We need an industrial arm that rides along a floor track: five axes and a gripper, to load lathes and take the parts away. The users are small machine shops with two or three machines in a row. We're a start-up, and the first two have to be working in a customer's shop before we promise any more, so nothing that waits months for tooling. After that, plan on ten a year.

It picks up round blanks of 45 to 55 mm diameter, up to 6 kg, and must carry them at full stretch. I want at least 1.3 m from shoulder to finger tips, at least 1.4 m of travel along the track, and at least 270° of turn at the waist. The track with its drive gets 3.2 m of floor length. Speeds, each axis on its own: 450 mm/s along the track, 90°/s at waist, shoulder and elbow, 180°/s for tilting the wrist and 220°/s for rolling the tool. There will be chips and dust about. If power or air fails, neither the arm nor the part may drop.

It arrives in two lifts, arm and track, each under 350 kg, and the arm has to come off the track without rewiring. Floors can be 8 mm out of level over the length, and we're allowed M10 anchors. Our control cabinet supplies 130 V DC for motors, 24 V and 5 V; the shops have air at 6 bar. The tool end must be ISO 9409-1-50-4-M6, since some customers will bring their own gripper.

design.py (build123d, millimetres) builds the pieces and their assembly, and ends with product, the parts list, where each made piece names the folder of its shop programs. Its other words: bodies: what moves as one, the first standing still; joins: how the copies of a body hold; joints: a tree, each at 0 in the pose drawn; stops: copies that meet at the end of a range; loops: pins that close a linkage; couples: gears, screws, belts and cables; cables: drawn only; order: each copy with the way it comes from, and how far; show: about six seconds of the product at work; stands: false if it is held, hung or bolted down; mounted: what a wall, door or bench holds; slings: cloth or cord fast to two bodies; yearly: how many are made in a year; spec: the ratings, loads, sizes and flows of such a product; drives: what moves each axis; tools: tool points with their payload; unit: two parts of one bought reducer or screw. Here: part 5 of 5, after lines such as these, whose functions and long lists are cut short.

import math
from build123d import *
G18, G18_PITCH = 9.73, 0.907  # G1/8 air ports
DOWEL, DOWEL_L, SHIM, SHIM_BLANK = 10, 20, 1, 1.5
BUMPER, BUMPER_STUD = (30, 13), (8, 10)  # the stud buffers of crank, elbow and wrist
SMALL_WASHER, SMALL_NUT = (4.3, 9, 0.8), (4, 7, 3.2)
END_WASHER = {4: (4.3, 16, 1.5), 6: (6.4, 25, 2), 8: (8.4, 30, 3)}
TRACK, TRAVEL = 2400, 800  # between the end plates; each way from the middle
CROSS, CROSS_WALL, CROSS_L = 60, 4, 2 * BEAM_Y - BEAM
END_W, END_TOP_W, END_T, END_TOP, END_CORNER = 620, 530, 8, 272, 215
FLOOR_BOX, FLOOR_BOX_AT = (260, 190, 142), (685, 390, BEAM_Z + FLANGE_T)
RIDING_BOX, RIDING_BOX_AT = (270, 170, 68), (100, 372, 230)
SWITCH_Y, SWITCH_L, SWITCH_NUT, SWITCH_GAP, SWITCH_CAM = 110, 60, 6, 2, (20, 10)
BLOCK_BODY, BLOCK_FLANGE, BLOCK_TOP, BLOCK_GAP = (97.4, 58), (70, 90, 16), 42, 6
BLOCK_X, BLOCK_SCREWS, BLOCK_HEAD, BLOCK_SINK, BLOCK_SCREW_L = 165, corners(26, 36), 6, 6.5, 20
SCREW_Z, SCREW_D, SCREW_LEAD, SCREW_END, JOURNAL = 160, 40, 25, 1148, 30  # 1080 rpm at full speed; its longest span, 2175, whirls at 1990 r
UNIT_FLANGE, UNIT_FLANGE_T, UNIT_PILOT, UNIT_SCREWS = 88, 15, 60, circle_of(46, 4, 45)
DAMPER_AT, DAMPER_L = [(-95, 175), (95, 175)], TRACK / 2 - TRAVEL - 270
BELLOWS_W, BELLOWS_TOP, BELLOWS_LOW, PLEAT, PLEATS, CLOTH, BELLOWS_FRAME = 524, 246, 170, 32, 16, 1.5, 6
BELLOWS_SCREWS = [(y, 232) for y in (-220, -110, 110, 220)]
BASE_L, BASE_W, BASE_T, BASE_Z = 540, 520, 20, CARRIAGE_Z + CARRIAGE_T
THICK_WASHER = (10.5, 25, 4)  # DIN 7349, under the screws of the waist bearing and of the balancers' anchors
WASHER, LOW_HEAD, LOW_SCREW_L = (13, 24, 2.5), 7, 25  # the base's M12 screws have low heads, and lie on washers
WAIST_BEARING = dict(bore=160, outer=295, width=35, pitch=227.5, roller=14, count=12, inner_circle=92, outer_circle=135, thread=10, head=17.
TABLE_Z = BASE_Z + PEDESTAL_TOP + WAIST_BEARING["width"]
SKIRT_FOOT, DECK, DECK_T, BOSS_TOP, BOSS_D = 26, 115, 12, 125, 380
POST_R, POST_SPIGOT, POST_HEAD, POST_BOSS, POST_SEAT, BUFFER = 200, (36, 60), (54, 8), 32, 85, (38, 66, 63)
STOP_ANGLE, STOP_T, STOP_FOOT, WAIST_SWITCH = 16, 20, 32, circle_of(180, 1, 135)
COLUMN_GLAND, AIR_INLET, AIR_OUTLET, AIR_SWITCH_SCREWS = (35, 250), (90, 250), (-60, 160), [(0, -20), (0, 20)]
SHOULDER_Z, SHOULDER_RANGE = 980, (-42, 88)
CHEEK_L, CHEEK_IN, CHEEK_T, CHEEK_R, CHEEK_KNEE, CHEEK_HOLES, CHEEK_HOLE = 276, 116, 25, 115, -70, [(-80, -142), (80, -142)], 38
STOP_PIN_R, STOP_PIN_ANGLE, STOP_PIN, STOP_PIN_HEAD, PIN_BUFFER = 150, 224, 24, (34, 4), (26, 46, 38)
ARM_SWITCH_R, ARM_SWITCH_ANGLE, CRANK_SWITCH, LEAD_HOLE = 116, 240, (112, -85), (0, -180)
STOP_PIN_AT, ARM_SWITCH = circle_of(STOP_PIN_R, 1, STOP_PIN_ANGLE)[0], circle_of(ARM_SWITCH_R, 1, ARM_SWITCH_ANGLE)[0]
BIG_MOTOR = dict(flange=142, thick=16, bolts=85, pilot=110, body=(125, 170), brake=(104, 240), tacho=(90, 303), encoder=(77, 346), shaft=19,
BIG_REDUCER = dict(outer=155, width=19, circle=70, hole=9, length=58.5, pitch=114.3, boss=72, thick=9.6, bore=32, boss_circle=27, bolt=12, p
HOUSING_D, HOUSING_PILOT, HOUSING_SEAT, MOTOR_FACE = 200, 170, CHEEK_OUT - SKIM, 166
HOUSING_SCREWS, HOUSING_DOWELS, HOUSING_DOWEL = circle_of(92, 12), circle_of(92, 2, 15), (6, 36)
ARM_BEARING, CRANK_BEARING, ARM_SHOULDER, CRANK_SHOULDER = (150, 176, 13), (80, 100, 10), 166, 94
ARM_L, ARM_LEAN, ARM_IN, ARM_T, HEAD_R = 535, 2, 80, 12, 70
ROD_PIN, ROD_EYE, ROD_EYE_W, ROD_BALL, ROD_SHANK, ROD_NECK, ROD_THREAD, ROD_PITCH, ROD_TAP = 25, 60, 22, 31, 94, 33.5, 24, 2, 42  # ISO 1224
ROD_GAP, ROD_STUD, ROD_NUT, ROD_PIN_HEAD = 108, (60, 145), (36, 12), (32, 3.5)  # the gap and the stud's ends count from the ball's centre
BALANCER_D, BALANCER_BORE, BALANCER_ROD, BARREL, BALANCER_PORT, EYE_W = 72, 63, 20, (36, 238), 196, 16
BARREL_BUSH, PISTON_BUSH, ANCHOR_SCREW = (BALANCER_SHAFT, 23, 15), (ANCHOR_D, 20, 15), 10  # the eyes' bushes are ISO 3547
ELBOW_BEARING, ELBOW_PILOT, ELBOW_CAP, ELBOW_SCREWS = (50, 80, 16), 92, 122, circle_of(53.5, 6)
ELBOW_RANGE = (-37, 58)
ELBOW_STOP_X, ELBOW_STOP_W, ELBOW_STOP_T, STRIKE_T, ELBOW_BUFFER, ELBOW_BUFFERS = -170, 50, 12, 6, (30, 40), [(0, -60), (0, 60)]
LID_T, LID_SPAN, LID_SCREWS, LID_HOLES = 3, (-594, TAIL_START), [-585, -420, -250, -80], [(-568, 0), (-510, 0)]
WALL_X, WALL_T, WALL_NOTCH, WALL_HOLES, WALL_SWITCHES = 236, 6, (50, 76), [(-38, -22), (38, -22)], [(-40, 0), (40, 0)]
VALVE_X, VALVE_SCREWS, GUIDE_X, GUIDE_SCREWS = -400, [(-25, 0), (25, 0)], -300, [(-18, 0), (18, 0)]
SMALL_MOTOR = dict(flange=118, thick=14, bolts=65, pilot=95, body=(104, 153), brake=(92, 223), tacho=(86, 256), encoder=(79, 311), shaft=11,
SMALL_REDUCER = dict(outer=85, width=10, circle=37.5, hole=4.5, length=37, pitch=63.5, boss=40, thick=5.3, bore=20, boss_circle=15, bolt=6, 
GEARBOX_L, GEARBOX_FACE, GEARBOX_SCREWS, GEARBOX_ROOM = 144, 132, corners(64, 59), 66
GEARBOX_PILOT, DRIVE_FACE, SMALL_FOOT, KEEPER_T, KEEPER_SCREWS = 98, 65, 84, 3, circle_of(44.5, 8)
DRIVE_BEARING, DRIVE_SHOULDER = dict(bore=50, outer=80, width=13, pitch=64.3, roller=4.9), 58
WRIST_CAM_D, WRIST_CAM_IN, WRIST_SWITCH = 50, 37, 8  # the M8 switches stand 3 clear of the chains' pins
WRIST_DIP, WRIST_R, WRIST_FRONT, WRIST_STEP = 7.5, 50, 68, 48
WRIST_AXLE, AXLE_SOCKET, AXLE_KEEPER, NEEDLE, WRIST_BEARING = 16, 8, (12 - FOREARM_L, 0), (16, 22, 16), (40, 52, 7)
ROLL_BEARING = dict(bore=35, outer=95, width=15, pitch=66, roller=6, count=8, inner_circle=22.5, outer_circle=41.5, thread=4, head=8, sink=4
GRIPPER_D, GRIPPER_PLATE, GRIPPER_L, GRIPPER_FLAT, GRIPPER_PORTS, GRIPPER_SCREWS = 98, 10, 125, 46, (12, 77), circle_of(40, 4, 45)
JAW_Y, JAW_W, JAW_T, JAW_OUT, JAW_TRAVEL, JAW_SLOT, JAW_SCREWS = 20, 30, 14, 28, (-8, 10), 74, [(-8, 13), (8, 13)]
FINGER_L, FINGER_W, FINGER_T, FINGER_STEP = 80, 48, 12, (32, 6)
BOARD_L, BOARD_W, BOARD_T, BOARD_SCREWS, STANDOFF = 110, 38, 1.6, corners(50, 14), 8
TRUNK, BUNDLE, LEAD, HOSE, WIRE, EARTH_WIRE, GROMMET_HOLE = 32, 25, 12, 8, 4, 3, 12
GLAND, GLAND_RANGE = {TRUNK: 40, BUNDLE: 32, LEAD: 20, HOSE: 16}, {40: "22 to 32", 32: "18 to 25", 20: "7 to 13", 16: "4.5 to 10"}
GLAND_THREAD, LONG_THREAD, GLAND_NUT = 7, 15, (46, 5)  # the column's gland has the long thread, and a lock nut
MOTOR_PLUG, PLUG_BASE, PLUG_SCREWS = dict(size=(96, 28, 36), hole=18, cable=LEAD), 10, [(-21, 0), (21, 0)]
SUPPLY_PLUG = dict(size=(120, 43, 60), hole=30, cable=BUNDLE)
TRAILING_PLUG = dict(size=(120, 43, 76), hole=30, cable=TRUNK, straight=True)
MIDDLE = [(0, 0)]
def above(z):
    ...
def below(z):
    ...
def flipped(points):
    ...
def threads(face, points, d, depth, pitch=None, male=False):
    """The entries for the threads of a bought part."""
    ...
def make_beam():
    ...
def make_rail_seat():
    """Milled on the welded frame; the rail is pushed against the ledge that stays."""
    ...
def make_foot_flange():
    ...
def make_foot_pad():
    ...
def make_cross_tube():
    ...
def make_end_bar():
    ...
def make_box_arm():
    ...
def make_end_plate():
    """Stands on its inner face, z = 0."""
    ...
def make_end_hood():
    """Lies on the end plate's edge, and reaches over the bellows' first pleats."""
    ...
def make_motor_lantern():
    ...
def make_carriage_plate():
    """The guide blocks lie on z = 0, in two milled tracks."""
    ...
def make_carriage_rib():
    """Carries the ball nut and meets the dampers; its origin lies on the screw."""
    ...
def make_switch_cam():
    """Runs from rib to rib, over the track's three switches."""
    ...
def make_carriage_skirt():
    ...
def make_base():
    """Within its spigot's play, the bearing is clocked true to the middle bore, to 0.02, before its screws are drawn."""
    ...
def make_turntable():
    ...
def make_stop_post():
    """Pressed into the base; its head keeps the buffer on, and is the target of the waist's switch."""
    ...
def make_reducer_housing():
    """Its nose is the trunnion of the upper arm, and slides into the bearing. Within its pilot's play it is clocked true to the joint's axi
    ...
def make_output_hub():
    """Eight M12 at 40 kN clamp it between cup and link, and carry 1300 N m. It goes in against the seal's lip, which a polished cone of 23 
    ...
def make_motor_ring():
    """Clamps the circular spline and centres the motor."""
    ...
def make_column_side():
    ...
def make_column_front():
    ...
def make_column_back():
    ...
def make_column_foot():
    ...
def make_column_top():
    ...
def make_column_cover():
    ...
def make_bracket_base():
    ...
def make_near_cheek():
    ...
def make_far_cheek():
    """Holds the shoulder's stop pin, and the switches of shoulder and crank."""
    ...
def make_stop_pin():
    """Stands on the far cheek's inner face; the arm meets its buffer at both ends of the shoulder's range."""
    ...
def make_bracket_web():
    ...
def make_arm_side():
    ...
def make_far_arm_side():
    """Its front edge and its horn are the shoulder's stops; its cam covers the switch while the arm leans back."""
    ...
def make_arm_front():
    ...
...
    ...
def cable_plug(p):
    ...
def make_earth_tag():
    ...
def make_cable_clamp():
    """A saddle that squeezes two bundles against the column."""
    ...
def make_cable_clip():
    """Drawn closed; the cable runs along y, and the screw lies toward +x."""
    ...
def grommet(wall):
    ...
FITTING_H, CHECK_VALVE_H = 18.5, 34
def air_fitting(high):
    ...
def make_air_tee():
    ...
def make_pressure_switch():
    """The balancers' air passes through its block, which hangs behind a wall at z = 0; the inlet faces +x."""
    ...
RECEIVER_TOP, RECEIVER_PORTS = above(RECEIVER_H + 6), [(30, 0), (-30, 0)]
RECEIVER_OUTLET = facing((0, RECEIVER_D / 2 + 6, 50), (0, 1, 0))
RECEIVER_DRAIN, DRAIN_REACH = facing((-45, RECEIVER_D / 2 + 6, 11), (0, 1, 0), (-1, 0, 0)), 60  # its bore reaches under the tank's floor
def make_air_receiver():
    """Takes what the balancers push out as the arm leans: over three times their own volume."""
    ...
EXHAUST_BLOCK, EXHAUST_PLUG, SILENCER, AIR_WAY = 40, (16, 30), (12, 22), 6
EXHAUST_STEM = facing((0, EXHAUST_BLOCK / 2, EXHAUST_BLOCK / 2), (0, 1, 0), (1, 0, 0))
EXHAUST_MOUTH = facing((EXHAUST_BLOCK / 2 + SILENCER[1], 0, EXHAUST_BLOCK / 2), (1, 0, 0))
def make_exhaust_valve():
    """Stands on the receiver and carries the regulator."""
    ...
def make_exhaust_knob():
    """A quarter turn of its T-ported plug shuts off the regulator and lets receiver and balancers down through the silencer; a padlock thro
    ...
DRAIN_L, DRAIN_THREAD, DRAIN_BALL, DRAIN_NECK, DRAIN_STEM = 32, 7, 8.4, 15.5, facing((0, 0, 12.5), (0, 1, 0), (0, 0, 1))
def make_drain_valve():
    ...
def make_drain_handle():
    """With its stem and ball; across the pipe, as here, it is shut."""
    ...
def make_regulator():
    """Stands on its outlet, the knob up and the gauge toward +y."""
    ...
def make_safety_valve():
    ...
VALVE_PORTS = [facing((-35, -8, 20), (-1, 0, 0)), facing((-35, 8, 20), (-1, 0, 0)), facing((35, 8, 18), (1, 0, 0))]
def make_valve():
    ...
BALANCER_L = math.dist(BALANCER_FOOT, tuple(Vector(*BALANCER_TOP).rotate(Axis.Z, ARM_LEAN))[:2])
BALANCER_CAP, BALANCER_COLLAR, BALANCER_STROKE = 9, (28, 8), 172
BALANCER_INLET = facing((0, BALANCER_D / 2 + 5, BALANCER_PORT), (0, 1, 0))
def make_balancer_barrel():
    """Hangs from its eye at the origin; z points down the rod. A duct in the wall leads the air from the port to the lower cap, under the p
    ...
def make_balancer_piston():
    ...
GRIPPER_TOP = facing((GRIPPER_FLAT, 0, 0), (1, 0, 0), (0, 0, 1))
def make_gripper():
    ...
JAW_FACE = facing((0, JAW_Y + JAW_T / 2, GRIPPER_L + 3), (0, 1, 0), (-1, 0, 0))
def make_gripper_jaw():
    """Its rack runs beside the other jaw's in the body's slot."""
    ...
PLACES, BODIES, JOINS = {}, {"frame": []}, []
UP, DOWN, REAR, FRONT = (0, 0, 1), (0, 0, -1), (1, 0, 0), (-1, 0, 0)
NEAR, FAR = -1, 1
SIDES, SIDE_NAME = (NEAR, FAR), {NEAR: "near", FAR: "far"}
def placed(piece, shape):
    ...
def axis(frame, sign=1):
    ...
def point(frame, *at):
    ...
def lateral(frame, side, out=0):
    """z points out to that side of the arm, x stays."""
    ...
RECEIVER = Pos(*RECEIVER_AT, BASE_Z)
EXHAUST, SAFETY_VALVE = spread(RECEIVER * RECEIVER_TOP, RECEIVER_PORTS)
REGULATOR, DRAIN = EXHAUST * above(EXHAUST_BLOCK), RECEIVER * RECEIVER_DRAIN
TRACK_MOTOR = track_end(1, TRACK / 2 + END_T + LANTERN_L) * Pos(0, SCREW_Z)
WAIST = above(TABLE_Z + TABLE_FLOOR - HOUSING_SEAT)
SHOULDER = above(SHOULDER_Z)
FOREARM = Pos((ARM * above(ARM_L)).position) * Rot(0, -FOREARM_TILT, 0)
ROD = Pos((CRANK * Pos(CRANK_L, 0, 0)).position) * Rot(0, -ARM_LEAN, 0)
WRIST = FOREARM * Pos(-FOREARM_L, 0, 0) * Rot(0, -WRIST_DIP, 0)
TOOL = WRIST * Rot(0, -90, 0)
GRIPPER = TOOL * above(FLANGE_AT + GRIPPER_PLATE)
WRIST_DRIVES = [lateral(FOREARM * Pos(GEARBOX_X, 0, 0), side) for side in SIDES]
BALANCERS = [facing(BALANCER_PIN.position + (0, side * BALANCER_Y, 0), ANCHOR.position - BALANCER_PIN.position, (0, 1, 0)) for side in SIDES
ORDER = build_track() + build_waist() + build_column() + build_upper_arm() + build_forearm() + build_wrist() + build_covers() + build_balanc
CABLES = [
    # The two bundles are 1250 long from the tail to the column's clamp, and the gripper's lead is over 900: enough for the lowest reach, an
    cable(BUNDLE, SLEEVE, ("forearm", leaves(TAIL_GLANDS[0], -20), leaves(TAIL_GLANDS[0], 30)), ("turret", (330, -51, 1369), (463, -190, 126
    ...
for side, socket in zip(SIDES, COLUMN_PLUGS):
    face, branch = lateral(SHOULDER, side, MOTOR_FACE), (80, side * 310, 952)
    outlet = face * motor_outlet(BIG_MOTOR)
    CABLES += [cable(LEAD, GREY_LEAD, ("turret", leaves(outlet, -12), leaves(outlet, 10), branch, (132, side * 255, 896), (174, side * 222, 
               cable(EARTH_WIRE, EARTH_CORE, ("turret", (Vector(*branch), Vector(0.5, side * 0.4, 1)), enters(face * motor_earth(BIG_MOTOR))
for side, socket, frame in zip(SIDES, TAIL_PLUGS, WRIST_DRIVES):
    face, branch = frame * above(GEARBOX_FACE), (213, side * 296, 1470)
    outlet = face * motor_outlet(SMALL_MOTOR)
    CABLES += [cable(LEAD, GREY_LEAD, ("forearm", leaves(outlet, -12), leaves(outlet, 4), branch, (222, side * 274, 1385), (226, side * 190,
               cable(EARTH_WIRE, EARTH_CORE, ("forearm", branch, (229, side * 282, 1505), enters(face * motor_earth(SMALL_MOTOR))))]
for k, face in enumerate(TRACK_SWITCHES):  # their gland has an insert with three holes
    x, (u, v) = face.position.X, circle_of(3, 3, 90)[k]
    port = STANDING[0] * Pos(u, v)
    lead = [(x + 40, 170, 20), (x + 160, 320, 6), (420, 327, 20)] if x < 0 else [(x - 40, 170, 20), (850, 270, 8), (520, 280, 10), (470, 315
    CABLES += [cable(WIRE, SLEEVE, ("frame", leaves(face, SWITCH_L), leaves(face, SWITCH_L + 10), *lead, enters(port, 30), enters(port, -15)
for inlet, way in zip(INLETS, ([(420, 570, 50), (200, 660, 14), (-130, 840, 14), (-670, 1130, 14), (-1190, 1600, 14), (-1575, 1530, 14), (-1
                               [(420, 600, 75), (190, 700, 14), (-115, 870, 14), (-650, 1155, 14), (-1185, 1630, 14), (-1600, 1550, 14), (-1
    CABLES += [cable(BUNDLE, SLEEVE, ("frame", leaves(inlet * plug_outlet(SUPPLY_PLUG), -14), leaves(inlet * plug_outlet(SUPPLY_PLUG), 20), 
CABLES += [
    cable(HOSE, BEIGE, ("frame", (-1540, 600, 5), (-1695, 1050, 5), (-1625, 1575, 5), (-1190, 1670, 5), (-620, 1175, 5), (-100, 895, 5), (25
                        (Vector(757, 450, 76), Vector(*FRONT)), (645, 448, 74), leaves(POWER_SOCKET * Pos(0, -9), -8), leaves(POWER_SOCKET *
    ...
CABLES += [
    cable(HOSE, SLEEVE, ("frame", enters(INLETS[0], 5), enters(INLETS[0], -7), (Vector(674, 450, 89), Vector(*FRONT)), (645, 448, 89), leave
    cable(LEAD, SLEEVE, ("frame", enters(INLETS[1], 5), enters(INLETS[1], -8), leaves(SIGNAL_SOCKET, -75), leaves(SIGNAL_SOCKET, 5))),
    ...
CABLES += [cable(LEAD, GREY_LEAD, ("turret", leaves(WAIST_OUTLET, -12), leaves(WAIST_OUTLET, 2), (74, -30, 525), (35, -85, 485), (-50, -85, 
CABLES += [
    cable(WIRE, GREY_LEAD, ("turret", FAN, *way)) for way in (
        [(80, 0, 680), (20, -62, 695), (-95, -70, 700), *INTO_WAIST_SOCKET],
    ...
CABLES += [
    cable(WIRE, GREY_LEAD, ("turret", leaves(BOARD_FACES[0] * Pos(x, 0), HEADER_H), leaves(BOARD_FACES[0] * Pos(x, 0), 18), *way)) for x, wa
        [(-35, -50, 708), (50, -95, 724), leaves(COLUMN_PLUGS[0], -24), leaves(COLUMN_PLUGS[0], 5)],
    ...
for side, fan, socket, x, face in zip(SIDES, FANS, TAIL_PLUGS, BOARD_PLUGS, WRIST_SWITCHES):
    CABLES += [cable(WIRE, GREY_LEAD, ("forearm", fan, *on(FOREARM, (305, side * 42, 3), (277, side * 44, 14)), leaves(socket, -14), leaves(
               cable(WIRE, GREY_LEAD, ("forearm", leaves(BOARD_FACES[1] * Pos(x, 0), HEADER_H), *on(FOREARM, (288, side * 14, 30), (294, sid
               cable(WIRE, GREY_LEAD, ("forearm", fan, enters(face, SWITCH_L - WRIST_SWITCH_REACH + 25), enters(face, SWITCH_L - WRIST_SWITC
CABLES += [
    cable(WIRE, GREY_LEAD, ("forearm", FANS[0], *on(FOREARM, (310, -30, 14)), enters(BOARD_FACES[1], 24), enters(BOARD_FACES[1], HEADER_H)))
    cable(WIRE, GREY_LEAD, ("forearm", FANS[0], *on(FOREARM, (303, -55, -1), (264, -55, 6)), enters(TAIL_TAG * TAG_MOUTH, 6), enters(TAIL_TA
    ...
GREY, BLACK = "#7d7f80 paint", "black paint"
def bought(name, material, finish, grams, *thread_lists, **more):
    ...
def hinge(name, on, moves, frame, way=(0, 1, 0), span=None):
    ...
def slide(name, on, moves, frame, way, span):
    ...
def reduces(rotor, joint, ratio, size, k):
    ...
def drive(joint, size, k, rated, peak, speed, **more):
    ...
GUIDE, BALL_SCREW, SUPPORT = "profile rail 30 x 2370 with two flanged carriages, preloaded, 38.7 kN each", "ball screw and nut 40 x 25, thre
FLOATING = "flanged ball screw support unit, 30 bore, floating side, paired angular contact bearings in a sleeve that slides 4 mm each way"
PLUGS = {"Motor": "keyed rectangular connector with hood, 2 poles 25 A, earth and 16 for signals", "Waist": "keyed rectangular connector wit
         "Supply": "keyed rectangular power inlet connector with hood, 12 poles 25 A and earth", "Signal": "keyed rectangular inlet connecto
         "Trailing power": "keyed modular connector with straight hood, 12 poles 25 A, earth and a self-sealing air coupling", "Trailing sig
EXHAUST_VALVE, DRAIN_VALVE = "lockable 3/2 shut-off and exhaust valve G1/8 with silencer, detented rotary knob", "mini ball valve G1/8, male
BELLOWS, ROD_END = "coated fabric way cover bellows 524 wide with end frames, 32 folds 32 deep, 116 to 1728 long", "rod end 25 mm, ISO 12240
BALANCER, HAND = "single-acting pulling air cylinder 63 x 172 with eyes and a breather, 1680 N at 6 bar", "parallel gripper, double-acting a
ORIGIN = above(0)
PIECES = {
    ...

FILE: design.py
    "Guide block": bought(GUIDE, "bearing steel", "ground steel", 1090, threads(above(BLOCK_TOP), BLOCK_SCREWS, 10, BLOCK_FLANGE[2]), threads(BLOCK_NIPPLE, MIDDLE, NIPPLE_THREAD[0], 8)),
    "Block screw": bought("low head cap screw DIN 7984 M10 x 20, class 8.8", "steel", "blackened steel", 18, threads(ORIGIN, MIDDLE, 10, BLOCK_SCREW_L, male=True)),
    "Ball screw": bought(BALL_SCREW, "bearing steel", "bright steel", 21500),
    "Ball nut": bought(BALL_SCREW, "bearing steel", "grey steel", 1700, threads(NUT_NIPPLE, MIDDLE, NIPPLE_THREAD[0], 8)),
    "Grease nipple": bought("grease nipple DIN 71412 A, M6", "steel", "zinc steel", 3, threads(ORIGIN, MIDDLE, *NIPPLE_THREAD, male=True)),
    "Screw support": bought(SUPPORT, "steel", "blackened steel", 1100, threads(ORIGIN, UNIT_SCREWS, 8, UNIT_FLANGE_T)),
    "Support inner ring": bought(SUPPORT, "bearing steel", "bright steel", 500),
    "Floating support": bought(FLOATING, "steel", "blackened steel", 1000, threads(ORIGIN, UNIT_SCREWS, 8, UNIT_FLANGE_T)),
    "Floating inner ring": bought(FLOATING, "bearing steel", "bright steel", 500),
    "Coupling": bought("clamping bellows coupling 50 x 60, bores 25 and 19, 30 N m", "aluminium", "aluminium", 260, threads(COUPLING_TOP * above(-0.75), COUPLING_HOLES, 5, 14)),
    "Damper": bought("hydraulic shock absorber M20 x 1.5, 20 mm stroke", "steel", "blackened steel", 300, threads(above(24), MIDDLE, 20, DAMPER_L + 10, 1.5, True)),
    "Proximity switch": bought("inductive proximity switch M12 x 1, 4 mm on all metals, 24 V PNP", "brass", "nickel-plated", 35, threads(above(SWITCH_L - 8), MIDDLE, 12, SWITCH_L - 8, 1, True)),
    "Wrist switch": bought("shielded inductive proximity switch M8 x 1, 3 mm on steel, 24 V PNP", "brass", "nickel-plated", 18, threads(above(SWITCH_L - 8), MIDDLE, WRIST_SWITCH, SWITCH_L - 8, 1, True)),
    "Left bellows": bought(BELLOWS, "fabric", "#26282b plastic", 1500),
    "Right bellows": bought(BELLOWS, "fabric", "#26282b plastic", 1500),
    "Bellows end frame": bought(BELLOWS, "aluminium", BLACK, 280, threads(ORIGIN, BELLOWS_SCREWS, 5, BELLOWS_FRAME)),
    "Bellows carriage frame": bought(BELLOWS, "aluminium", BLACK, 310, *[threads(face, points, 5, BELLOWS_FRAME) for face, points in zip(EAR_FACES, EAR_HOLES)]),
    "Stop buffer": bought("polyurethane bush 38 x 66 x 63, 90 Shore A", "rubber", "orange plastic", 175),
    "Pin buffer": bought("polyurethane bush 26 x 46 x 38, 90 Shore A", "rubber", "black rubber", 52),
    "Bumper": bought("polyurethane stop buffer 30 x 13 with stud M8 x 10", "rubber", "black rubber", 22, threads(ORIGIN, MIDDLE, *BUMPER_STUD, male=True)),
    "Elbow buffer": bought("polyurethane stop buffer 30 x 40 with stud M8 x 10, 80 Shore A", "rubber", "black rubber", 48, threads(ORIGIN, MIDDLE, *BUMPER_STUD, male=True)),
    "Thick washer": bought("thick washer DIN 7349, 10.5 x 25 x 4", "steel", "zinc steel", 12.7),
    "Base screw": bought("low head cap screw DIN 7984 M12 x 25, class 8.8", "steel", "blackened steel", 31, threads(ORIGIN, MIDDLE, 12, LOW_SCREW_L, male=True)),
    **{f"{name} socket": bought(kind, "aluminium", "#9a9684 paint", 70, threads(below(0), PLUG_SCREWS, 4, PLUG_BASE - 1)) for name, kind in PLUGS.items()},
    **{f"{name} plug": bought(kind, "aluminium", "#9a9684 paint", 110) for name, kind in PLUGS.items()},
    "Earth tag": bought("bare ring terminal 4 mm2, M5", "copper, tinned", "tin", 1.5),
    "Air tee": bought("push-in tee for 8 mm tube", "PA6", "#8d8366 plastic", 8),
    "Cable clip": bought("nylon P-clip 8 mm, 10 wide, M4, black", "PA6", "black plastic", 0.75),
    "Cable clamp": bought("double saddle clamp for two 25 mm conduits", "steel", "zinc steel", 58),
    **{name: bought(f"push-in rubber grommet, 12 mm hole, 8 bore, for a wall of {wall}", "rubber", "black rubber", 1) for name, wall in (("Grommet", LID_T), ("Wall grommet", WALL_T))},
    "Air fitting": bought("push-in fitting G1/8 for 8 mm tube", "brass", "nickel-plated", 14, threads(ORIGIN, MIDDLE, G18, 6, G18_PITCH, True)),
    "Air receiver": bought("steel air receiver 3.5 l, 10 bar, with foot, three G1/8 ports and a G1/8 drain", "steel", GREY, 3650, threads(RECEIVER_TOP, RECEIVER_PORTS, G18, 8, G18_PITCH),
                           *[threads(face, MIDDLE, G18, 8, G18_PITCH) for face in (RECEIVER_OUTLET, RECEIVER_DRAIN)]),
    "Exhaust valve": bought(EXHAUST_VALVE, "aluminium", "aluminium", 160, threads(ORIGIN, MIDDLE, G18, 6, G18_PITCH, True), threads(above(EXHAUST_BLOCK), MIDDLE, G18, 8, G18_PITCH)),
    "Exhaust knob": bought(EXHAUST_VALVE, "aluminium", "red paint", 35),
    "Drain valve": bought(DRAIN_VALVE, "brass", "nickel-plated", 45, threads(ORIGIN, MIDDLE, G18, DRAIN_THREAD, G18_PITCH, True)),
    "Drain handle": bought(DRAIN_VALVE, "brass", "black plastic", 6),
    "Regulator": bought("non-relieving pressure regulator G1/8 with gauge and check valve, 0.5 to 8 bar", "aluminium", "aluminium", 260, threads(ORIGIN, MIDDLE, G18, 6, G18_PITCH, True)),
    "Safety valve": bought("safety valve G1/8, 6 bar", "brass", "brass", 35, threads(ORIGIN, MIDDLE, G18, 6, G18_PITCH, True)),

    "Pressure switch": bought("pressure switch 1 to 10 bar, 24 V, on a through block G1/8", "aluminium", "aluminium", 280, threads(ORIGIN, AIR_SWITCH_SCREWS, 4, 12), threads(ORIGIN, MIDDLE, G18, 8, G18_PITCH)),
    "Check valve": bought("push-in check valve G1/8 for 8 mm tube", "brass", "nickel-plated", 26, threads(ORIGIN, MIDDLE, G18, 6, G18_PITCH, True)),
    "Valve": bought("bistable solenoid valve 5/2, two coils 24 V 2 W, inlet G1/8, outlets push-in 8 mm", "aluminium", "aluminium", 240, threads(below(0), VALVE_SCREWS, 4, 9), threads(VALVE_PORTS[2], MIDDLE, G18, 8, G18_PITCH)),
    "Balancer barrel": bought(BALANCER, "aluminium", "aluminium", 1100, threads(BALANCER_INLET, MIDDLE, G18, 7, G18_PITCH)),
    "Balancer piston": bought(BALANCER, "steel", "chrome", 700),
    **{name: bought("wrapped composite bush {} x {} x {}".format(*size), "mild steel strip with sintered bronze and PTFE lining", "tin-plated steel", grams)
       for name, size, grams in (("Barrel bush", BARREL_BUSH, 11.4), ("Piston bush", PISTON_BUSH, 6.7))},
    "Gripper": bought(HAND, "aluminium", "black", 2300, threads(GRIPPER_TOP, [(z, 0) for z in GRIPPER_PORTS], G18, 8, G18_PITCH)),
    **{name: bought(HAND, "steel", "blackened steel", 240, threads(JAW_FACE, JAW_SCREWS, 5, JAW_T)) for name in ("Gripper jaw", "Gripper counter jaw")},
    "Knob": bought("star knob 32 with stud M6 x 12", "PA6", "#33505f plastic", 16, threads(ORIGIN, MIDDLE, 6, 12, male=True)),
    "Standoff": bought("brass board spacer M3, 8 high, with stud", "brass", "brass", 1.7, threads(ORIGIN, MIDDLE, 3, 6, male=True), threads(above(STANDOFF), MIDDLE, 3, 6)),
    "Foot nut": {"bought": "ISO4035 M20"},
    "Damper nut": {"bought": "ISO4035 M20x1.5"},
    "Switch nut": {"bought": "ISO4035 M12x1"},
    "Wrist switch nut": {"bought": "ISO4035 M8x1"},
    "Rod nut": {"bought": "ISO4035 M24x2"},
    "Nut M4": {"bought": "ISO4032 M4"},
    "Washer M4": {"bought": "ISO7089 M4"},
    "Washer M12": {"bought": "ISO7089 M12"},
    "Dowel 10": {"bought": "ISO2338 10x20"},
    "Spring washer": {"bought": "DIN137 M5"},
    "Dowel 4": {"bought": "ISO2338 4x28"},
    "Dowel 6": {"bought": "ISO2338 6x16"},
    "Housing dowel": {"bought": "ISO2338 6x36"},
    "Cross pin": {"bought": "ISO2338 5x30"},
}

# Fine threads
for name, planned in {
    "End plate": threads(above(END_T), DAMPER_AT, 20, END_T, 1.5),
    "Cross tube": threads(above(CROSS / 2), [(SWITCH_Y, 0)], 12, CROSS_WALL, 1),
    "Turntable": threads(above(BOSS_TOP), WAIST_SWITCH, 12, BOSS_TOP - DECK + DECK_T, 1),
    "Far cheek": threads(above(CHEEK_T), flipped([ARM_SWITCH, CRANK_SWITCH]), 12, CHEEK_T, 1),
    "Forearm wall": threads(above(WALL_T), WALL_SWITCHES, WRIST_SWITCH, WALL_T, 1),
    "Link rod": [t for face in ROD_FACES for t in threads(face, MIDDLE, ROD_THREAD, ROD_TAP, ROD_PITCH)],
}.items():
    PIECES[name]["threads"] = planned

BALANCER_WAY = axis(BALANCERS[0])
JOINTS = [
    slide("track", "frame", "carriage", above(BASE_Z), REAR, (-TRAVEL, TRAVEL)),  # the last 20 each way are the dampers' stroke
    hinge("waist", "carriage", "turret", above(TABLE_Z), UP, (-150, 150)),  # just beyond, the turntable's ribs meet the buffer
    hinge("shoulder", "turret", "upper arm", SHOULDER, (0, -1, 0), SHOULDER_RANGE),  # just beyond each end, the far side of the arm meets the stop pin's buffer
    hinge("elbow", "upper arm", "forearm", FOREARM, span=ELBOW_RANGE),  # just beyond its lower end the forearm meets the elbow stop's buffers; beyond the upper, those under the wrist gearboxes meet the arm
    hinge("bend", "forearm", "wrist", WRIST, span=(WRIST_DIP - 100, WRIST_DIP + 100)),  # just beyond each end, the housing meets a buffer of the wrist stop
    hinge("roll", "wrist", "hand", TOOL, axis(TOOL), (-180, 180)),
    slide("grip", "hand", "jaw", GRIPPER * above(GRIPPER_L), (0, 1, 0), JAW_TRAVEL),
    slide("other jaw", "hand", "other jaw", GRIPPER * above(GRIPPER_L), (0, -1, 0), JAW_TRAVEL),
    hinge("crank", "upper arm", "crank", SHOULDER),  # the controller keeps elbow less shoulder under 58; just beyond, the near counterweight meets the buffer on the web
    hinge("rod", "crank", "rod", ROD),
    hinge("roll gear", "wrist", "roll gear", WRIST),
    hinge("track rotor", "frame", "track rotor", TRACK_MOTOR, REAR),
    hinge("waist rotor", "turret", "waist rotor", WAIST * above(MOTOR_FACE), UP),
    hinge("shoulder rotor", "turret", "shoulder rotor", lateral(SHOULDER, NEAR, MOTOR_FACE), (0, -1, 0)),
    hinge("elbow rotor", "turret", "elbow rotor", lateral(SHOULDER, FAR, MOTOR_FACE)),
    *[hinge(f"{name} {part}", "forearm", f"{name} {part}", frame * above(out)) for name, frame in zip(("bend", "roll"), WRIST_DRIVES) for part, out in (("sprocket", DRIVE_FACE), ("rotor", GEARBOX_FACE))],
    *[hinge(f"{name} barrel", "upper arm", f"{name} barrel", frame) for name, frame in zip(SIDE_NAME.values(), BALANCERS)],
    *[slide(f"{name} piston", f"{name} barrel", f"{name} piston", frame * above(BARREL[1]), BALANCER_WAY, (-1, BALANCER_STROKE)) for name, frame in zip(SIDE_NAME.values(), BALANCERS)],
    {**hinge("exhaust", "carriage", "exhaust knob", EXHAUST * EXHAUST_STEM, (0, -1, 0), (0, 90)), "holds_by": ["Exhaust knob-1", "Exhaust valve-1"]},
    {**hinge("drain", "carriage", "drain handle", DRAIN * DRAIN_STEM, UP, (0, 90)), "holds_by": ["Drain handle-1", "Drain valve-1"]},
]

if __name__ == "__main__":
    assembly = Compound(children=[
        *placed("Beam", make_beam()),  # Beam
        *placed("Cross tube", make_cross_tube()),  # Cross tube
        *placed("Rail seat", make_rail_seat()),  # Rail seat
        *placed("Foot flange", make_foot_flange()),  # Foot flange
        *placed("Foot pad", make_foot_pad()),  # Foot pad
        *placed("End bar", make_end_bar()),  # End bar
        *placed("Box arm", make_box_arm()),  # Box arm
        *placed("Levelling foot", make_levelling_foot()),  # Levelling foot
        *placed("Foot nut", nut(20, 30, 10)),  # Foot nut
        *placed("Proximity switch", proximity_switch(12)),  # Proximity switch
        *placed("Switch nut", nut(12, 18, SWITCH_NUT)),  # Switch nut
        *placed("Guide rail", make_guide_rail()),  # Guide rail
        *placed("Guide block", make_guide_block()),  # Guide block
        *placed("Block screw", cap_screw(10, BLOCK_SCREW_L, BLOCK_HEAD)),  # Block screw
        *placed("Carriage plate", make_carriage_plate()),  # Carriage plate
        *placed("Carriage rib", make_carriage_rib()),  # Carriage rib
        *placed("Carriage skirt", make_carriage_skirt()),  # Carriage skirt
        *placed("Switch cam", make_switch_cam()),  # Switch cam
        *placed("Grease nipple", make_grease_nipple()),  # Grease nipple
        *placed("Ball screw", make_ball_screw()),  # Ball screw
        *placed("Ball nut", make_ball_nut()),  # Ball nut
        *placed("Screw support", screw_support(True)),  # Screw support
        *placed("Support inner ring", make_support_inner_ring()),  # Support inner ring
        *placed("Floating support", screw_support(False)),  # Floating support
        *placed("Floating inner ring", make_support_inner_ring()),  # Floating inner ring
        *placed("Left bellows", make_left_bellows()),  # Left bellows
        *placed("Bellows end frame", make_bellows_end_frame()),  # Bellows end frame
        *placed("Bellows carriage frame", make_bellows_carriage_frame()),  # Bellows carriage frame
        *placed("End plate", make_end_plate()),  # End plate
        *placed("End hood", make_end_hood()),  # End hood
        *placed("Damper", make_damper()),  # Damper
        *placed("Damper nut", nut(20, 30, 10)),  # Damper nut
        *placed("Right bellows", make_right_bellows()),  # Right bellows
        *placed("Coupling", make_coupling()),  # Coupling
        *placed("Large motor case", motor_case(BIG_MOTOR)),  # Large motor case
        *placed("Large motor armature", motor_armature(BIG_MOTOR)),  # Large motor armature
        *placed("Large motor brake", motor_brake(BIG_MOTOR)),  # Large motor brake
        *placed("Large motor encoder", motor_encoder(BIG_MOTOR)),  # Large motor encoder
        *placed("Motor lantern", make_motor_lantern()),  # Motor lantern
        *placed("Floor box", make_floor_box()),  # Floor box
        *placed("Floor box terminals", make_terminal_rail()),  # Floor box terminals
        *placed("Gland M40", gland(TRUNK)),  # Gland M40
        *placed("Gland M32", gland(BUNDLE)),  # Gland M32
        *placed("Gland M20", gland(LEAD)),  # Gland M20
        *placed("Gland M16", gland(HOSE)),  # Gland M16
        *placed("Supply socket", panel_socket(SUPPLY_PLUG)),  # Supply socket
        *placed("Supply plug", cable_plug(SUPPLY_PLUG)),  # Supply plug
        *placed("Signal socket", panel_socket(SUPPLY_PLUG)),  # Signal socket
        *placed("Signal plug", cable_plug(SUPPLY_PLUG)),  # Signal plug
        *placed("Trailing power socket", panel_socket(TRAILING_PLUG)),  # Trailing power socket
        *placed("Trailing power plug", cable_plug(TRAILING_PLUG)),  # Trailing power plug
        *placed("Trailing signal socket", panel_socket(TRAILING_PLUG)),  # Trailing signal socket
        *placed("Trailing signal plug", cable_plug(TRAILING_PLUG)),  # Trailing signal plug
        *placed("Floor box lid", box_lid(FLOOR_BOX)),  # Floor box lid
        *placed("Riding box", make_riding_box()),  # Riding box
        *placed("Riding box terminals", make_terminal_strip()),  # Riding box terminals
        *placed("Air tee", make_air_tee()),  # Air tee
        *placed("Riding box lid", box_lid(RIDING_BOX)),  # Riding box lid
        *placed("Air receiver", make_air_receiver()),  # Air receiver
        *placed("Exhaust valve", make_exhaust_valve()),  # Exhaust valve
        *placed("Exhaust knob", make_exhaust_knob()),  # Exhaust knob
        *placed("Drain valve", make_drain_valve()),  # Drain valve
        *placed("Drain handle", make_drain_handle()),  # Drain handle
        *placed("Regulator", make_regulator()),  # Regulator
        *placed("Safety valve", make_safety_valve()),  # Safety valve
        *placed("Dowel 10", rod(DOWEL, DOWEL_L)),  # Dowel 10
        *placed("Turntable", make_turntable()),  # Turntable
        *placed("Waist bearing outer ring", roller_bearing(WAIST_BEARING, "outer")),  # Waist bearing outer ring
        *placed("Waist bearing inner ring", roller_bearing(WAIST_BEARING, "inner")),  # Waist bearing inner ring
        *placed("Stop post", make_stop_post()),  # Stop post
        *placed("Stop buffer", plain_ring(0.97 * BUFFER[0], *BUFFER[1:])),  # Stop buffer
        *placed("Base", make_base()),  # Base
        *placed("Base screw", cap_screw(12, LOW_SCREW_L, LOW_HEAD)),  # Base screw
        *placed("Thick washer", plain_ring(*THICK_WASHER)),  # Thick washer
        *placed("Reducer housing", make_reducer_housing()),  # Reducer housing
        *placed("Housing dowel", rod(*HOUSING_DOWEL)),  # Housing dowel
        *placed("Shaft seal", make_shaft_seal()),  # Shaft seal
        *placed("Output hub", make_output_hub()),  # Output hub
        *placed("Large circular spline", circular_spline(BIG_REDUCER)),  # Large circular spline
        *placed("Large flexspline", flexspline(BIG_REDUCER)),  # Large flexspline
        *placed("Motor ring", make_motor_ring()),  # Motor ring
        *placed("Large wave generator", wave_generator(BIG_REDUCER)),  # Large wave generator
        *placed("Large washer M6", plain_ring(*END_WASHER[6])),  # Large washer M6
        *placed("Column foot", make_column_foot()),  # Column foot
        *placed("Column top", make_column_top()),  # Column top
        *placed("Column front", make_column_front()),  # Column front
        *placed("Column back", make_column_back()),  # Column back
        *placed("Column side", make_column_side()),  # Column side
        *placed("Column gland", gland(TRUNK, LONG_THREAD)),  # Column gland
        *placed("Gland nut", nut(GLAND[TRUNK], *GLAND_NUT)),  # Gland nut
        *placed("Pressure switch", make_pressure_switch()),  # Pressure switch
        *placed("Air fitting", air_fitting(FITTING_H)),  # Air fitting
        *placed("Standoff", make_standoff()),  # Standoff
        *placed("Brake board", make_brake_board()),  # Brake board
        *placed("Cable clamp", make_cable_clamp()),  # Cable clamp
        *placed("Earth tag", make_earth_tag()),  # Earth tag
        *placed("Spring washer", plain_ring(5.3, 10, 0.5)),  # Spring washer
        *placed("Column cover", make_column_cover()),  # Column cover
        *placed("Motor socket", panel_socket(MOTOR_PLUG)),  # Motor socket
        *placed("Motor plug", cable_plug(MOTOR_PLUG)),  # Motor plug
        *placed("Waist socket", make_waist_socket()),  # Waist socket
        *placed("Waist plug", cable_plug(MOTOR_PLUG)),  # Waist plug
        *placed("Bracket base", make_bracket_base()),  # Bracket base
        *placed("Near cheek", make_near_cheek()),  # Near cheek
        *placed("Far cheek", make_far_cheek()),  # Far cheek
        *placed("Bracket web", make_bracket_web()),  # Bracket web
        *placed("Stop pin", make_stop_pin()),  # Stop pin
        *placed("Pin buffer", plain_ring(0.97 * PIN_BUFFER[0], *PIN_BUFFER[1:])),  # Pin buffer
        *placed("Bumper", stud_buffer(BUMPER)),  # Bumper
        *placed("Arm side", make_arm_side()),  # Arm side
        *placed("Far arm side", make_far_arm_side()),  # Far arm side
        *placed("Arm front", make_arm_front()),  # Arm front
        *placed("Arm back", make_arm_back()),  # Arm back
        *placed("Arm rib", make_arm_rib()),  # Arm rib
        *placed("Elbow stop", make_elbow_stop()),  # Elbow stop
        *placed("Elbow buffer", stud_buffer(ELBOW_BUFFER)),  # Elbow buffer
        *placed("Crank shaft", make_crank_shaft()),  # Crank shaft
        *placed("Crank pin", make_crank_pin()),  # Crank pin
        *placed("Link rod", make_link_rod()),  # Link rod
        *placed("Rod end ball", make_rod_end_ball()),  # Rod end ball
        *placed("Rod end", make_rod_end()),  # Rod end
        *placed("Rod stud", rod(ROD_THREAD, ROD_STUD_L)),  # Rod stud
        *placed("Rod nut", nut(ROD_THREAD, *ROD_NUT)),  # Rod nut
        *placed("Crank web", make_crank_web()),  # Crank web
        *placed("Crank spacer", make_crank_spacer()),  # Crank spacer
        *placed("Counterweight", make_counterweight()),  # Counterweight
        *placed("Drive hub", make_drive_hub()),  # Drive hub
        *placed("Crank bearing outer ring", ball_bearing(CRANK_BEARING, "outer")),  # Crank bearing outer ring
        *placed("Crank bearing inner ring", ball_bearing(CRANK_BEARING, "inner")),  # Crank bearing inner ring
        *placed("Arm bearing outer ring", ball_bearing(ARM_BEARING, "outer")),  # Arm bearing outer ring
        *placed("Arm bearing inner ring", ball_bearing(ARM_BEARING, "inner")),  # Arm bearing inner ring
        *placed("Idler hub", make_idler_hub()),  # Idler hub
        *placed("Crank shim", make_crank_shim()),  # Crank shim
        *placed("Arm shim", make_arm_shim()),  # Arm shim
        *placed("Forearm side", make_forearm_side()),  # Forearm side
        *placed("Far forearm side", make_far_forearm_side()),  # Far forearm side
        *placed("Wrist stop", make_wrist_stop()),  # Wrist stop
        *placed("Forearm floor", make_forearm_floor()),  # Forearm floor
        *placed("Strike plate", make_strike_plate()),  # Strike plate
        *placed("Forearm roof", make_forearm_roof()),  # Forearm roof
        *placed("Forearm wall", make_forearm_wall()),  # Forearm wall
        *placed("Wrist switch", proximity_switch(WRIST_SWITCH)),  # Wrist switch
        *placed("Wrist switch nut", nut(WRIST_SWITCH, 13, 4)),  # Wrist switch nut
        *placed("Rod lug", make_rod_lug()),  # Rod lug
        *placed("Gland tab", make_gland_tab()),  # Gland tab
        *placed("Wall grommet", grommet(WALL_T)),  # Wall grommet
        *placed("Chain guide", make_chain_guide()),  # Chain guide
        *placed("Cable clip", make_cable_clip()),  # Cable clip
        *placed("Washer M4", plain_ring(*SMALL_WASHER)),  # Washer M4
        *placed("Nut M4", nut(*SMALL_NUT)),  # Nut M4
        *placed("Valve", make_valve()),  # Valve
        *placed("Check valve", air_fitting(CHECK_VALVE_H)),  # Check valve
        *placed("Elbow axle", make_elbow_axle()),  # Elbow axle
        *placed("Rod pin", make_rod_pin()),  # Rod pin
        *placed("Elbow cap", make_elbow_cap()),  # Elbow cap
        *placed("Elbow bearing outer ring", ball_bearing(ELBOW_BEARING, "outer")),  # Elbow bearing outer ring
        *placed("Elbow bearing inner ring", ball_bearing(ELBOW_BEARING, "inner")),  # Elbow bearing inner ring
        *placed("Elbow spacer", make_elbow_spacer()),  # Elbow spacer
        *placed("Wrist housing", make_wrist_housing()),  # Wrist housing
        *placed("Wrist cover", make_wrist_cover()),  # Wrist cover
        *placed("Wrist sprocket", make_wrist_sprocket()),  # Wrist sprocket
        *placed("Needle bearing", make_needle_bearing()),  # Needle bearing
        *placed("Wrist bearing outer ring", ball_bearing(WRIST_BEARING, "outer")),  # Wrist bearing outer ring
        *placed("Wrist bearing inner ring", ball_bearing(WRIST_BEARING, "inner")),  # Wrist bearing inner ring
        *placed("Dowel 4", rod(4, 28)),  # Dowel 4
        *placed("Roll bearing outer ring", roller_bearing(ROLL_BEARING, "outer")),  # Roll bearing outer ring
        *placed("Roll bearing inner ring", roller_bearing(ROLL_BEARING, "inner")),  # Roll bearing inner ring
        *placed("Tool flange", make_tool_flange()),  # Tool flange
        *placed("Driven mitre gear", make_driven_mitre_gear()),  # Driven mitre gear
        *placed("Cross pin", rod(5, 30)),  # Cross pin
        *placed("Driving mitre gear", make_driving_mitre_gear()),  # Driving mitre gear
        *placed("Wrist spacer", make_wrist_spacer()),  # Wrist spacer
        *placed("Thrust ring", make_thrust_ring()),  # Thrust ring
        *placed("Wrist axle", make_wrist_axle()),  # Wrist axle
        *placed("Wrist gearbox", make_wrist_gearbox()),  # Wrist gearbox
        *placed("Drive sprocket", make_drive_sprocket()),  # Drive sprocket
        *placed("Drive bearing outer ring", roller_bearing(DRIVE_BEARING, "outer")),  # Drive bearing outer ring
        *placed("Drive bearing inner ring", roller_bearing(DRIVE_BEARING, "inner")),  # Drive bearing inner ring
        *placed("Keeper ring", make_keeper_ring()),  # Keeper ring
        *placed("Small circular spline", circular_spline(SMALL_REDUCER)),  # Small circular spline
        *placed("Small flexspline", flexspline(SMALL_REDUCER)),  # Small flexspline
        *placed("Small clamp ring", make_small_clamp_ring()),  # Small clamp ring
        *placed("Small motor case", motor_case(SMALL_MOTOR)),  # Small motor case
        *placed("Small motor armature", motor_armature(SMALL_MOTOR)),  # Small motor armature
        *placed("Small motor brake", motor_brake(SMALL_MOTOR)),  # Small motor brake
        *placed("Small motor encoder", motor_encoder(SMALL_MOTOR)),  # Small motor encoder
        *placed("Small wave generator", wave_generator(SMALL_REDUCER)),  # Small wave generator
        *placed("Large washer M4", plain_ring(*END_WASHER[4])),  # Large washer M4
        *placed("Chain", make_chain()),  # Chain
        *placed("Forearm lid", make_forearm_lid()),  # Forearm lid
        *placed("Tail cover", make_tail_cover()),  # Tail cover
        *placed("Grommet", grommet(LID_T)),  # Grommet
        *placed("Rear hood", make_rear_hood()),  # Rear hood
        *placed("Knob", make_knob()),  # Knob
        *placed("Balancer shaft", make_balancer_shaft()),  # Balancer shaft
        *placed("Balancer boss", make_balancer_boss()),  # Balancer boss
        *placed("Balancer barrel", make_balancer_barrel()),  # Balancer barrel
        *placed("Balancer piston", make_balancer_piston()),  # Balancer piston
        *placed("Barrel bush", sleeve(*BARREL_BUSH)),  # Barrel bush
        *placed("Piston bush", sleeve(*PISTON_BUSH)),  # Piston bush
        *placed("Anchor sleeve", make_anchor_sleeve()),  # Anchor sleeve
        *placed("Large washer M8", plain_ring(*END_WASHER[8])),  # Large washer M8
        *placed("Washer M12", plain_ring(*WASHER)),  # Washer M12
        *placed("Dowel 6", rod(6, 16)),  # Dowel 6
        *placed("Gripper plate", make_gripper_plate()),  # Gripper plate
        *placed("Gripper", make_gripper()),  # Gripper
        *placed("Gripper jaw", make_gripper_jaw()),  # Gripper jaw
        *placed("Gripper counter jaw", make_gripper_jaw()),  # Gripper counter jaw
        *placed("Finger", make_finger()),  # Finger
        *placed("Finger pad", make_finger_pad()),  # Finger pad
        *placed("Button screw M4x10", button_screw(4, 10)),  # Button screw M4x10
        *placed("Button screw M4x12", button_screw(4, 12)),  # Button screw M4x12
        *placed("Button screw M4x16", button_screw(4, 16)),  # Button screw M4x16
        *placed("Button screw M5x8", button_screw(5, 8)),  # Button screw M5x8
        *placed("Button screw M6x8", button_screw(6, 8)),  # Button screw M6x8
        *placed("Button screw M6x12", button_screw(6, 12)),  # Button screw M6x12
        *placed("Button screw M6x16", button_screw(6, 16)),  # Button screw M6x16
        *placed("Button screw M8x16", button_screw(8, 16)),  # Button screw M8x16
        *placed("Cap screw M3x6", cap_screw(3, 6)),  # Cap screw M3x6
        *placed("Cap screw M4x10", cap_screw(4, 10)),  # Cap screw M4x10
        *placed("Cap screw M4x12", cap_screw(4, 12)),  # Cap screw M4x12
        *placed("Cap screw M4x20", cap_screw(4, 20)),  # Cap screw M4x20
        *placed("Cap screw M4x25", cap_screw(4, 25)),  # Cap screw M4x25
        *placed("Cap screw M4x30", cap_screw(4, 30)),  # Cap screw M4x30
        *placed("Cap screw M5x14", cap_screw(5, 14)),  # Cap screw M5x14
        *placed("Cap screw M5x16", cap_screw(5, 16)),  # Cap screw M5x16
        *placed("Cap screw M6x12", cap_screw(6, 12)),  # Cap screw M6x12
        *placed("Cap screw M6x16", cap_screw(6, 16)),  # Cap screw M6x16
        *placed("Cap screw M6x20", cap_screw(6, 20)),  # Cap screw M6x20
        *placed("Cap screw M6x25", cap_screw(6, 25)),  # Cap screw M6x25
        *placed("Cap screw M6x30", cap_screw(6, 30)),  # Cap screw M6x30
        *placed("Cap screw M6x35", cap_screw(6, 35)),  # Cap screw M6x35
        *placed("Cap screw M6x55", cap_screw(6, 55)),  # Cap screw M6x55
        *placed("Cap screw M8x20", cap_screw(8, 20)),  # Cap screw M8x20
        *placed("Cap screw M8x25", cap_screw(8, 25)),  # Cap screw M8x25
        *placed("Cap screw M8x30", cap_screw(8, 30)),  # Cap screw M8x30
        *placed("Cap screw M8x35", cap_screw(8, 35)),  # Cap screw M8x35
        *placed("Cap screw M8x40", cap_screw(8, 40)),  # Cap screw M8x40
        *placed("Cap screw M10x20", cap_screw(10, 20)),  # Cap screw M10x20
        *placed("Cap screw M10x30", cap_screw(10, 30)),  # Cap screw M10x30
        *placed("Cap screw M10x40", cap_screw(10, 40)),  # Cap screw M10x40
        *placed("Cap screw M10x45", cap_screw(10, 45)),  # Cap screw M10x45
        *placed("Cap screw M10x55", cap_screw(10, 55)),  # Cap screw M10x55
        *placed("Cap screw M12x45", cap_screw(12, 45)),  # Cap screw M12x45
        *placed("Cap screw M12x55", cap_screw(12, 55)),  # Cap screw M12x55
        *placed("Countersunk screw M3x10", sunk_screw(3, 10)),  # Countersunk screw M3x10
        *placed("Countersunk screw M4x12", sunk_screw(4, 12)),  # Countersunk screw M4x12
        *placed("Countersunk screw M8x25", sunk_screw(8, 25)),  # Countersunk screw M8x25
        *placed("Countersunk screw M10x25", sunk_screw(10, 25)),  # Countersunk screw M10x25
    ])

product = {
    "name": "GOSA five-axis industrial arm on a linear track",
    "yearly": 10,
    "pieces": PIECES,
    "bodies": BODIES,
    "joins": JOINS,
    "joints": JOINTS,
    "stops": [{"joint": "track", "at": side * TRAVEL, "between": [f"Carriage rib-{k + 1}", f"Damper-{2 * k + 1}"]} for k, side in enumerate(SIDES)]
    + [{"joint": "grip", "at": at, "between": ["Gripper jaw-1", "Gripper-1"]} for at in JAW_TRAVEL],
    "loops": [{"between": ["rod", "forearm"], "at": point(ROD * above(ARM_L)), "axis": [0, 1, 0]}]
    + [{"between": [f"{name} piston", "turret"], "at": point(frame * above(BALANCER_L)), "axis": [0, 1, 0]} for name, frame in zip(SIDE_NAME.values(), BALANCERS)],

    "couples": [
        {"follows": "track rotor", "drive": "track", "ratio": -360 / SCREW_LEAD, "between": ["Ball screw-1", "Ball nut-1"], "unit": True},
        reduces("waist", "waist", 160, "Large", 1),
        reduces("shoulder", "shoulder", -160, "Large", 2),
        reduces("elbow", "crank", -160, "Large", 3),  # its motor sits on the turret, so it turns with the shoulder's angle too
        {"follows": "bend sprocket", "drive": "bend", "between": ["Drive sprocket-1", "Wrist sprocket-1"], "belt": "Chain-1"},
        reduces("bend", "bend sprocket", -80, "Small", 1),
        {"follows": "roll gear", "drive": "roll", "ratio": -1, "between": ["Driving mitre gear-1", "Driven mitre gear-1"]},
        {"follows": "roll sprocket", "drive": "roll gear", "between": ["Drive sprocket-2", "Wrist sprocket-2"], "belt": "Chain-2"},  # it turns with the bend's angle too
        reduces("roll", "roll sprocket", -80, "Small", 2),
        {"follows": "other jaw", "drive": "grip", "ratio": 1, "between": ["Gripper counter jaw-1", "Gripper jaw-1"], "unit": True},
    ],
    # The bellows are coated cloth, glued to a frame at each end. They fold pleat by pleat, sag on to the rails, and are never taut
    "slings": [[f"{name} bellows-1", "frame", "carriage"] for name in ("Left", "Right")],
    "drives": [
        drive("track", "Large", 1, 800, 1600, 450),
        drive("waist", "Large", 2, 350, 700, 90),
        drive("shoulder", "Large", 3, 400, 800, 90),  # the receiver is filled to 3 bar; leaning raises that to about 4.2, at which the balancers take 300 N m off the level arm
        drive("elbow", "Large", 4, 350, 700, 90, **{"with": "shoulder"}),
        drive("bend", "Small", 1, 40, 80, 180),
        drive("roll", "Small", 2, 15, 30, 220, **{"with": "bend"}),
        {"joint": "grip", "by": ["Gripper-1", "Gripper jaw-1"], "rated": 1200, "peak": 1200, "speed": 80},  # the valve stays as it is if the power fails; its check valve keeps the grip if the air does, and the spring alone gives 500 N
    ],
    "tools": [{"on": "Gripper-1", "at": point(GRIPPER * above(GRIPPER_L + FINGER_L - 15)), "payload_kg": 6}],
    # Supply rails, all from the cabinet through the two inlets on the floor box:
    #   130 V DC, one transistor amplifier for each armature, on 2.5 and 1.5 mm2 cores. Each is limited to the current that gives its drive's peak:
    #     track 16.5 A, shoulder 15 A, waist and elbow 13 A, bend 3.8 A, roll 1.6 A.
    #   24 V DC 6 A, its 0 V earthed: six brakes (0.8 A large, 0.5 A small), each with a relay in its +24 V core, so that a chafed core blows the fuse and the brake closes;
    #     the relays' feed loops through each brake board's plug;
    #     eight proximity switches, the balancers' pressure switch, the gripper's two reed switches and the motors' six thermal protectors on inputs; the valve's two coils on outputs.
    #   5 V DC 1 A: six encoders, in screened pairs beside the tachometers' pairs, each to its axis board.
    #   Air, 6 bar, watched by a pressure switch in the cabinet: through the regulator and the exhaust valve to the receiver and the balancers, and through the check valve to the gripper's valve.
    #     For work on the arm, or to lower the setting, the arm is stood upright and the exhaust valve turned and locked; the drain valve lets the condensate out.
    #   Earth: a core in every power cable to the motors' cases, earth terminals on the rails of both boxes for frame and carriage, and a tag each in column and forearm.
    # Each rail is fused in the cabinet, whose stop button opens the amplifiers' contactor and drops the brake relays; so does either pressure switch, and any thermal protector.
    # The signal inlet uses 107 of its 108 poles: for each motor 6 of the encoder, 2 of its supply, 2 each of tachometer, brake and thermal protector, and a screen;
    #   then 2 of the brake loop, 11 switch inputs, 2 valve coils and 2 of the 24 V. The track's motor and switches take 18 of them, and 89 go on to the arm.
    # Each axis finds its zero at the edge of its cam, and then on the next index of its encoder:
    #   the cams of shoulder, crank, bend and roll cover their switches on one side of zero only, so the way home is known at power-up;
    #   shoulder and crank run home together at one speed, which keeps the elbow in its range; bend follows, and then roll, which is parked within 170 of its zero;
    #   the waist finds the stop post's head; the track creeps to its left limit switch and back to the middle one. Beyond a limit switch it only creeps.
    # The track's motor and switches hang on the floor box. Two trailing conduits, one for power and air and one for signals, each with a plug at both ends, take the rest to the riding box; from there one bundle
    # runs to the column (waist, shoulder and elbow motors, their switches and brake board) and two to the forearm (wrist motors and switches, brake board, valve, gripper switches and air).
    # Every motor has a plug. When the arm is lifted off, the riding box goes with it: two plugs, two push-in hoses and its four screws part it from the track.
    "cables": CABLES,
    "order": ORDER,
    "stands": False,
    "mounted": [name for name in BODIES["frame"] if name.startswith("Levelling foot")],  # each on its floor anchor
    "show": [
        {"move": {"track": -400, "waist": 55, "shoulder": 45, "elbow": 5, "bend": -42, "grip": 10}, "seconds": 1.8},
        {"move": {"grip": -8}, "seconds": 0.4},
        {"move": {"shoulder": -10, "elbow": 15, "bend": 30, "roll": 90}, "seconds": 1},
        {"move": {"track": 400, "waist": -60, "shoulder": 40, "elbow": 0, "bend": -40, "roll": 180}, "seconds": 2.3},
        {"move": {"grip": 10}, "seconds": 0.4},
        {"move": {"track": 0, "waist": 0, "shoulder": 0, "elbow": 0, "bend": 0, "roll": 0, "grip": 0}, "seconds": 1.5},
    ],
    "spec": {"grams": 517600, "volts": 130, "mates": [["Tool flange-1", "PCD 50"]],
             "flows": [{"of": "air", "bar": 6, "in": point(RECEIVER * RECEIVER_OUTLET, 0, 0, FITTING_H - 2), "out": point(mouth, 0, 0, -2), "open": {valve: 90}, "shut": {valve: 0}, "bore": 4}
                       for valve, mouth in (("exhaust", EXHAUST * EXHAUST_MOUTH), ("drain", DRAIN * above(DRAIN_L)))]},
}
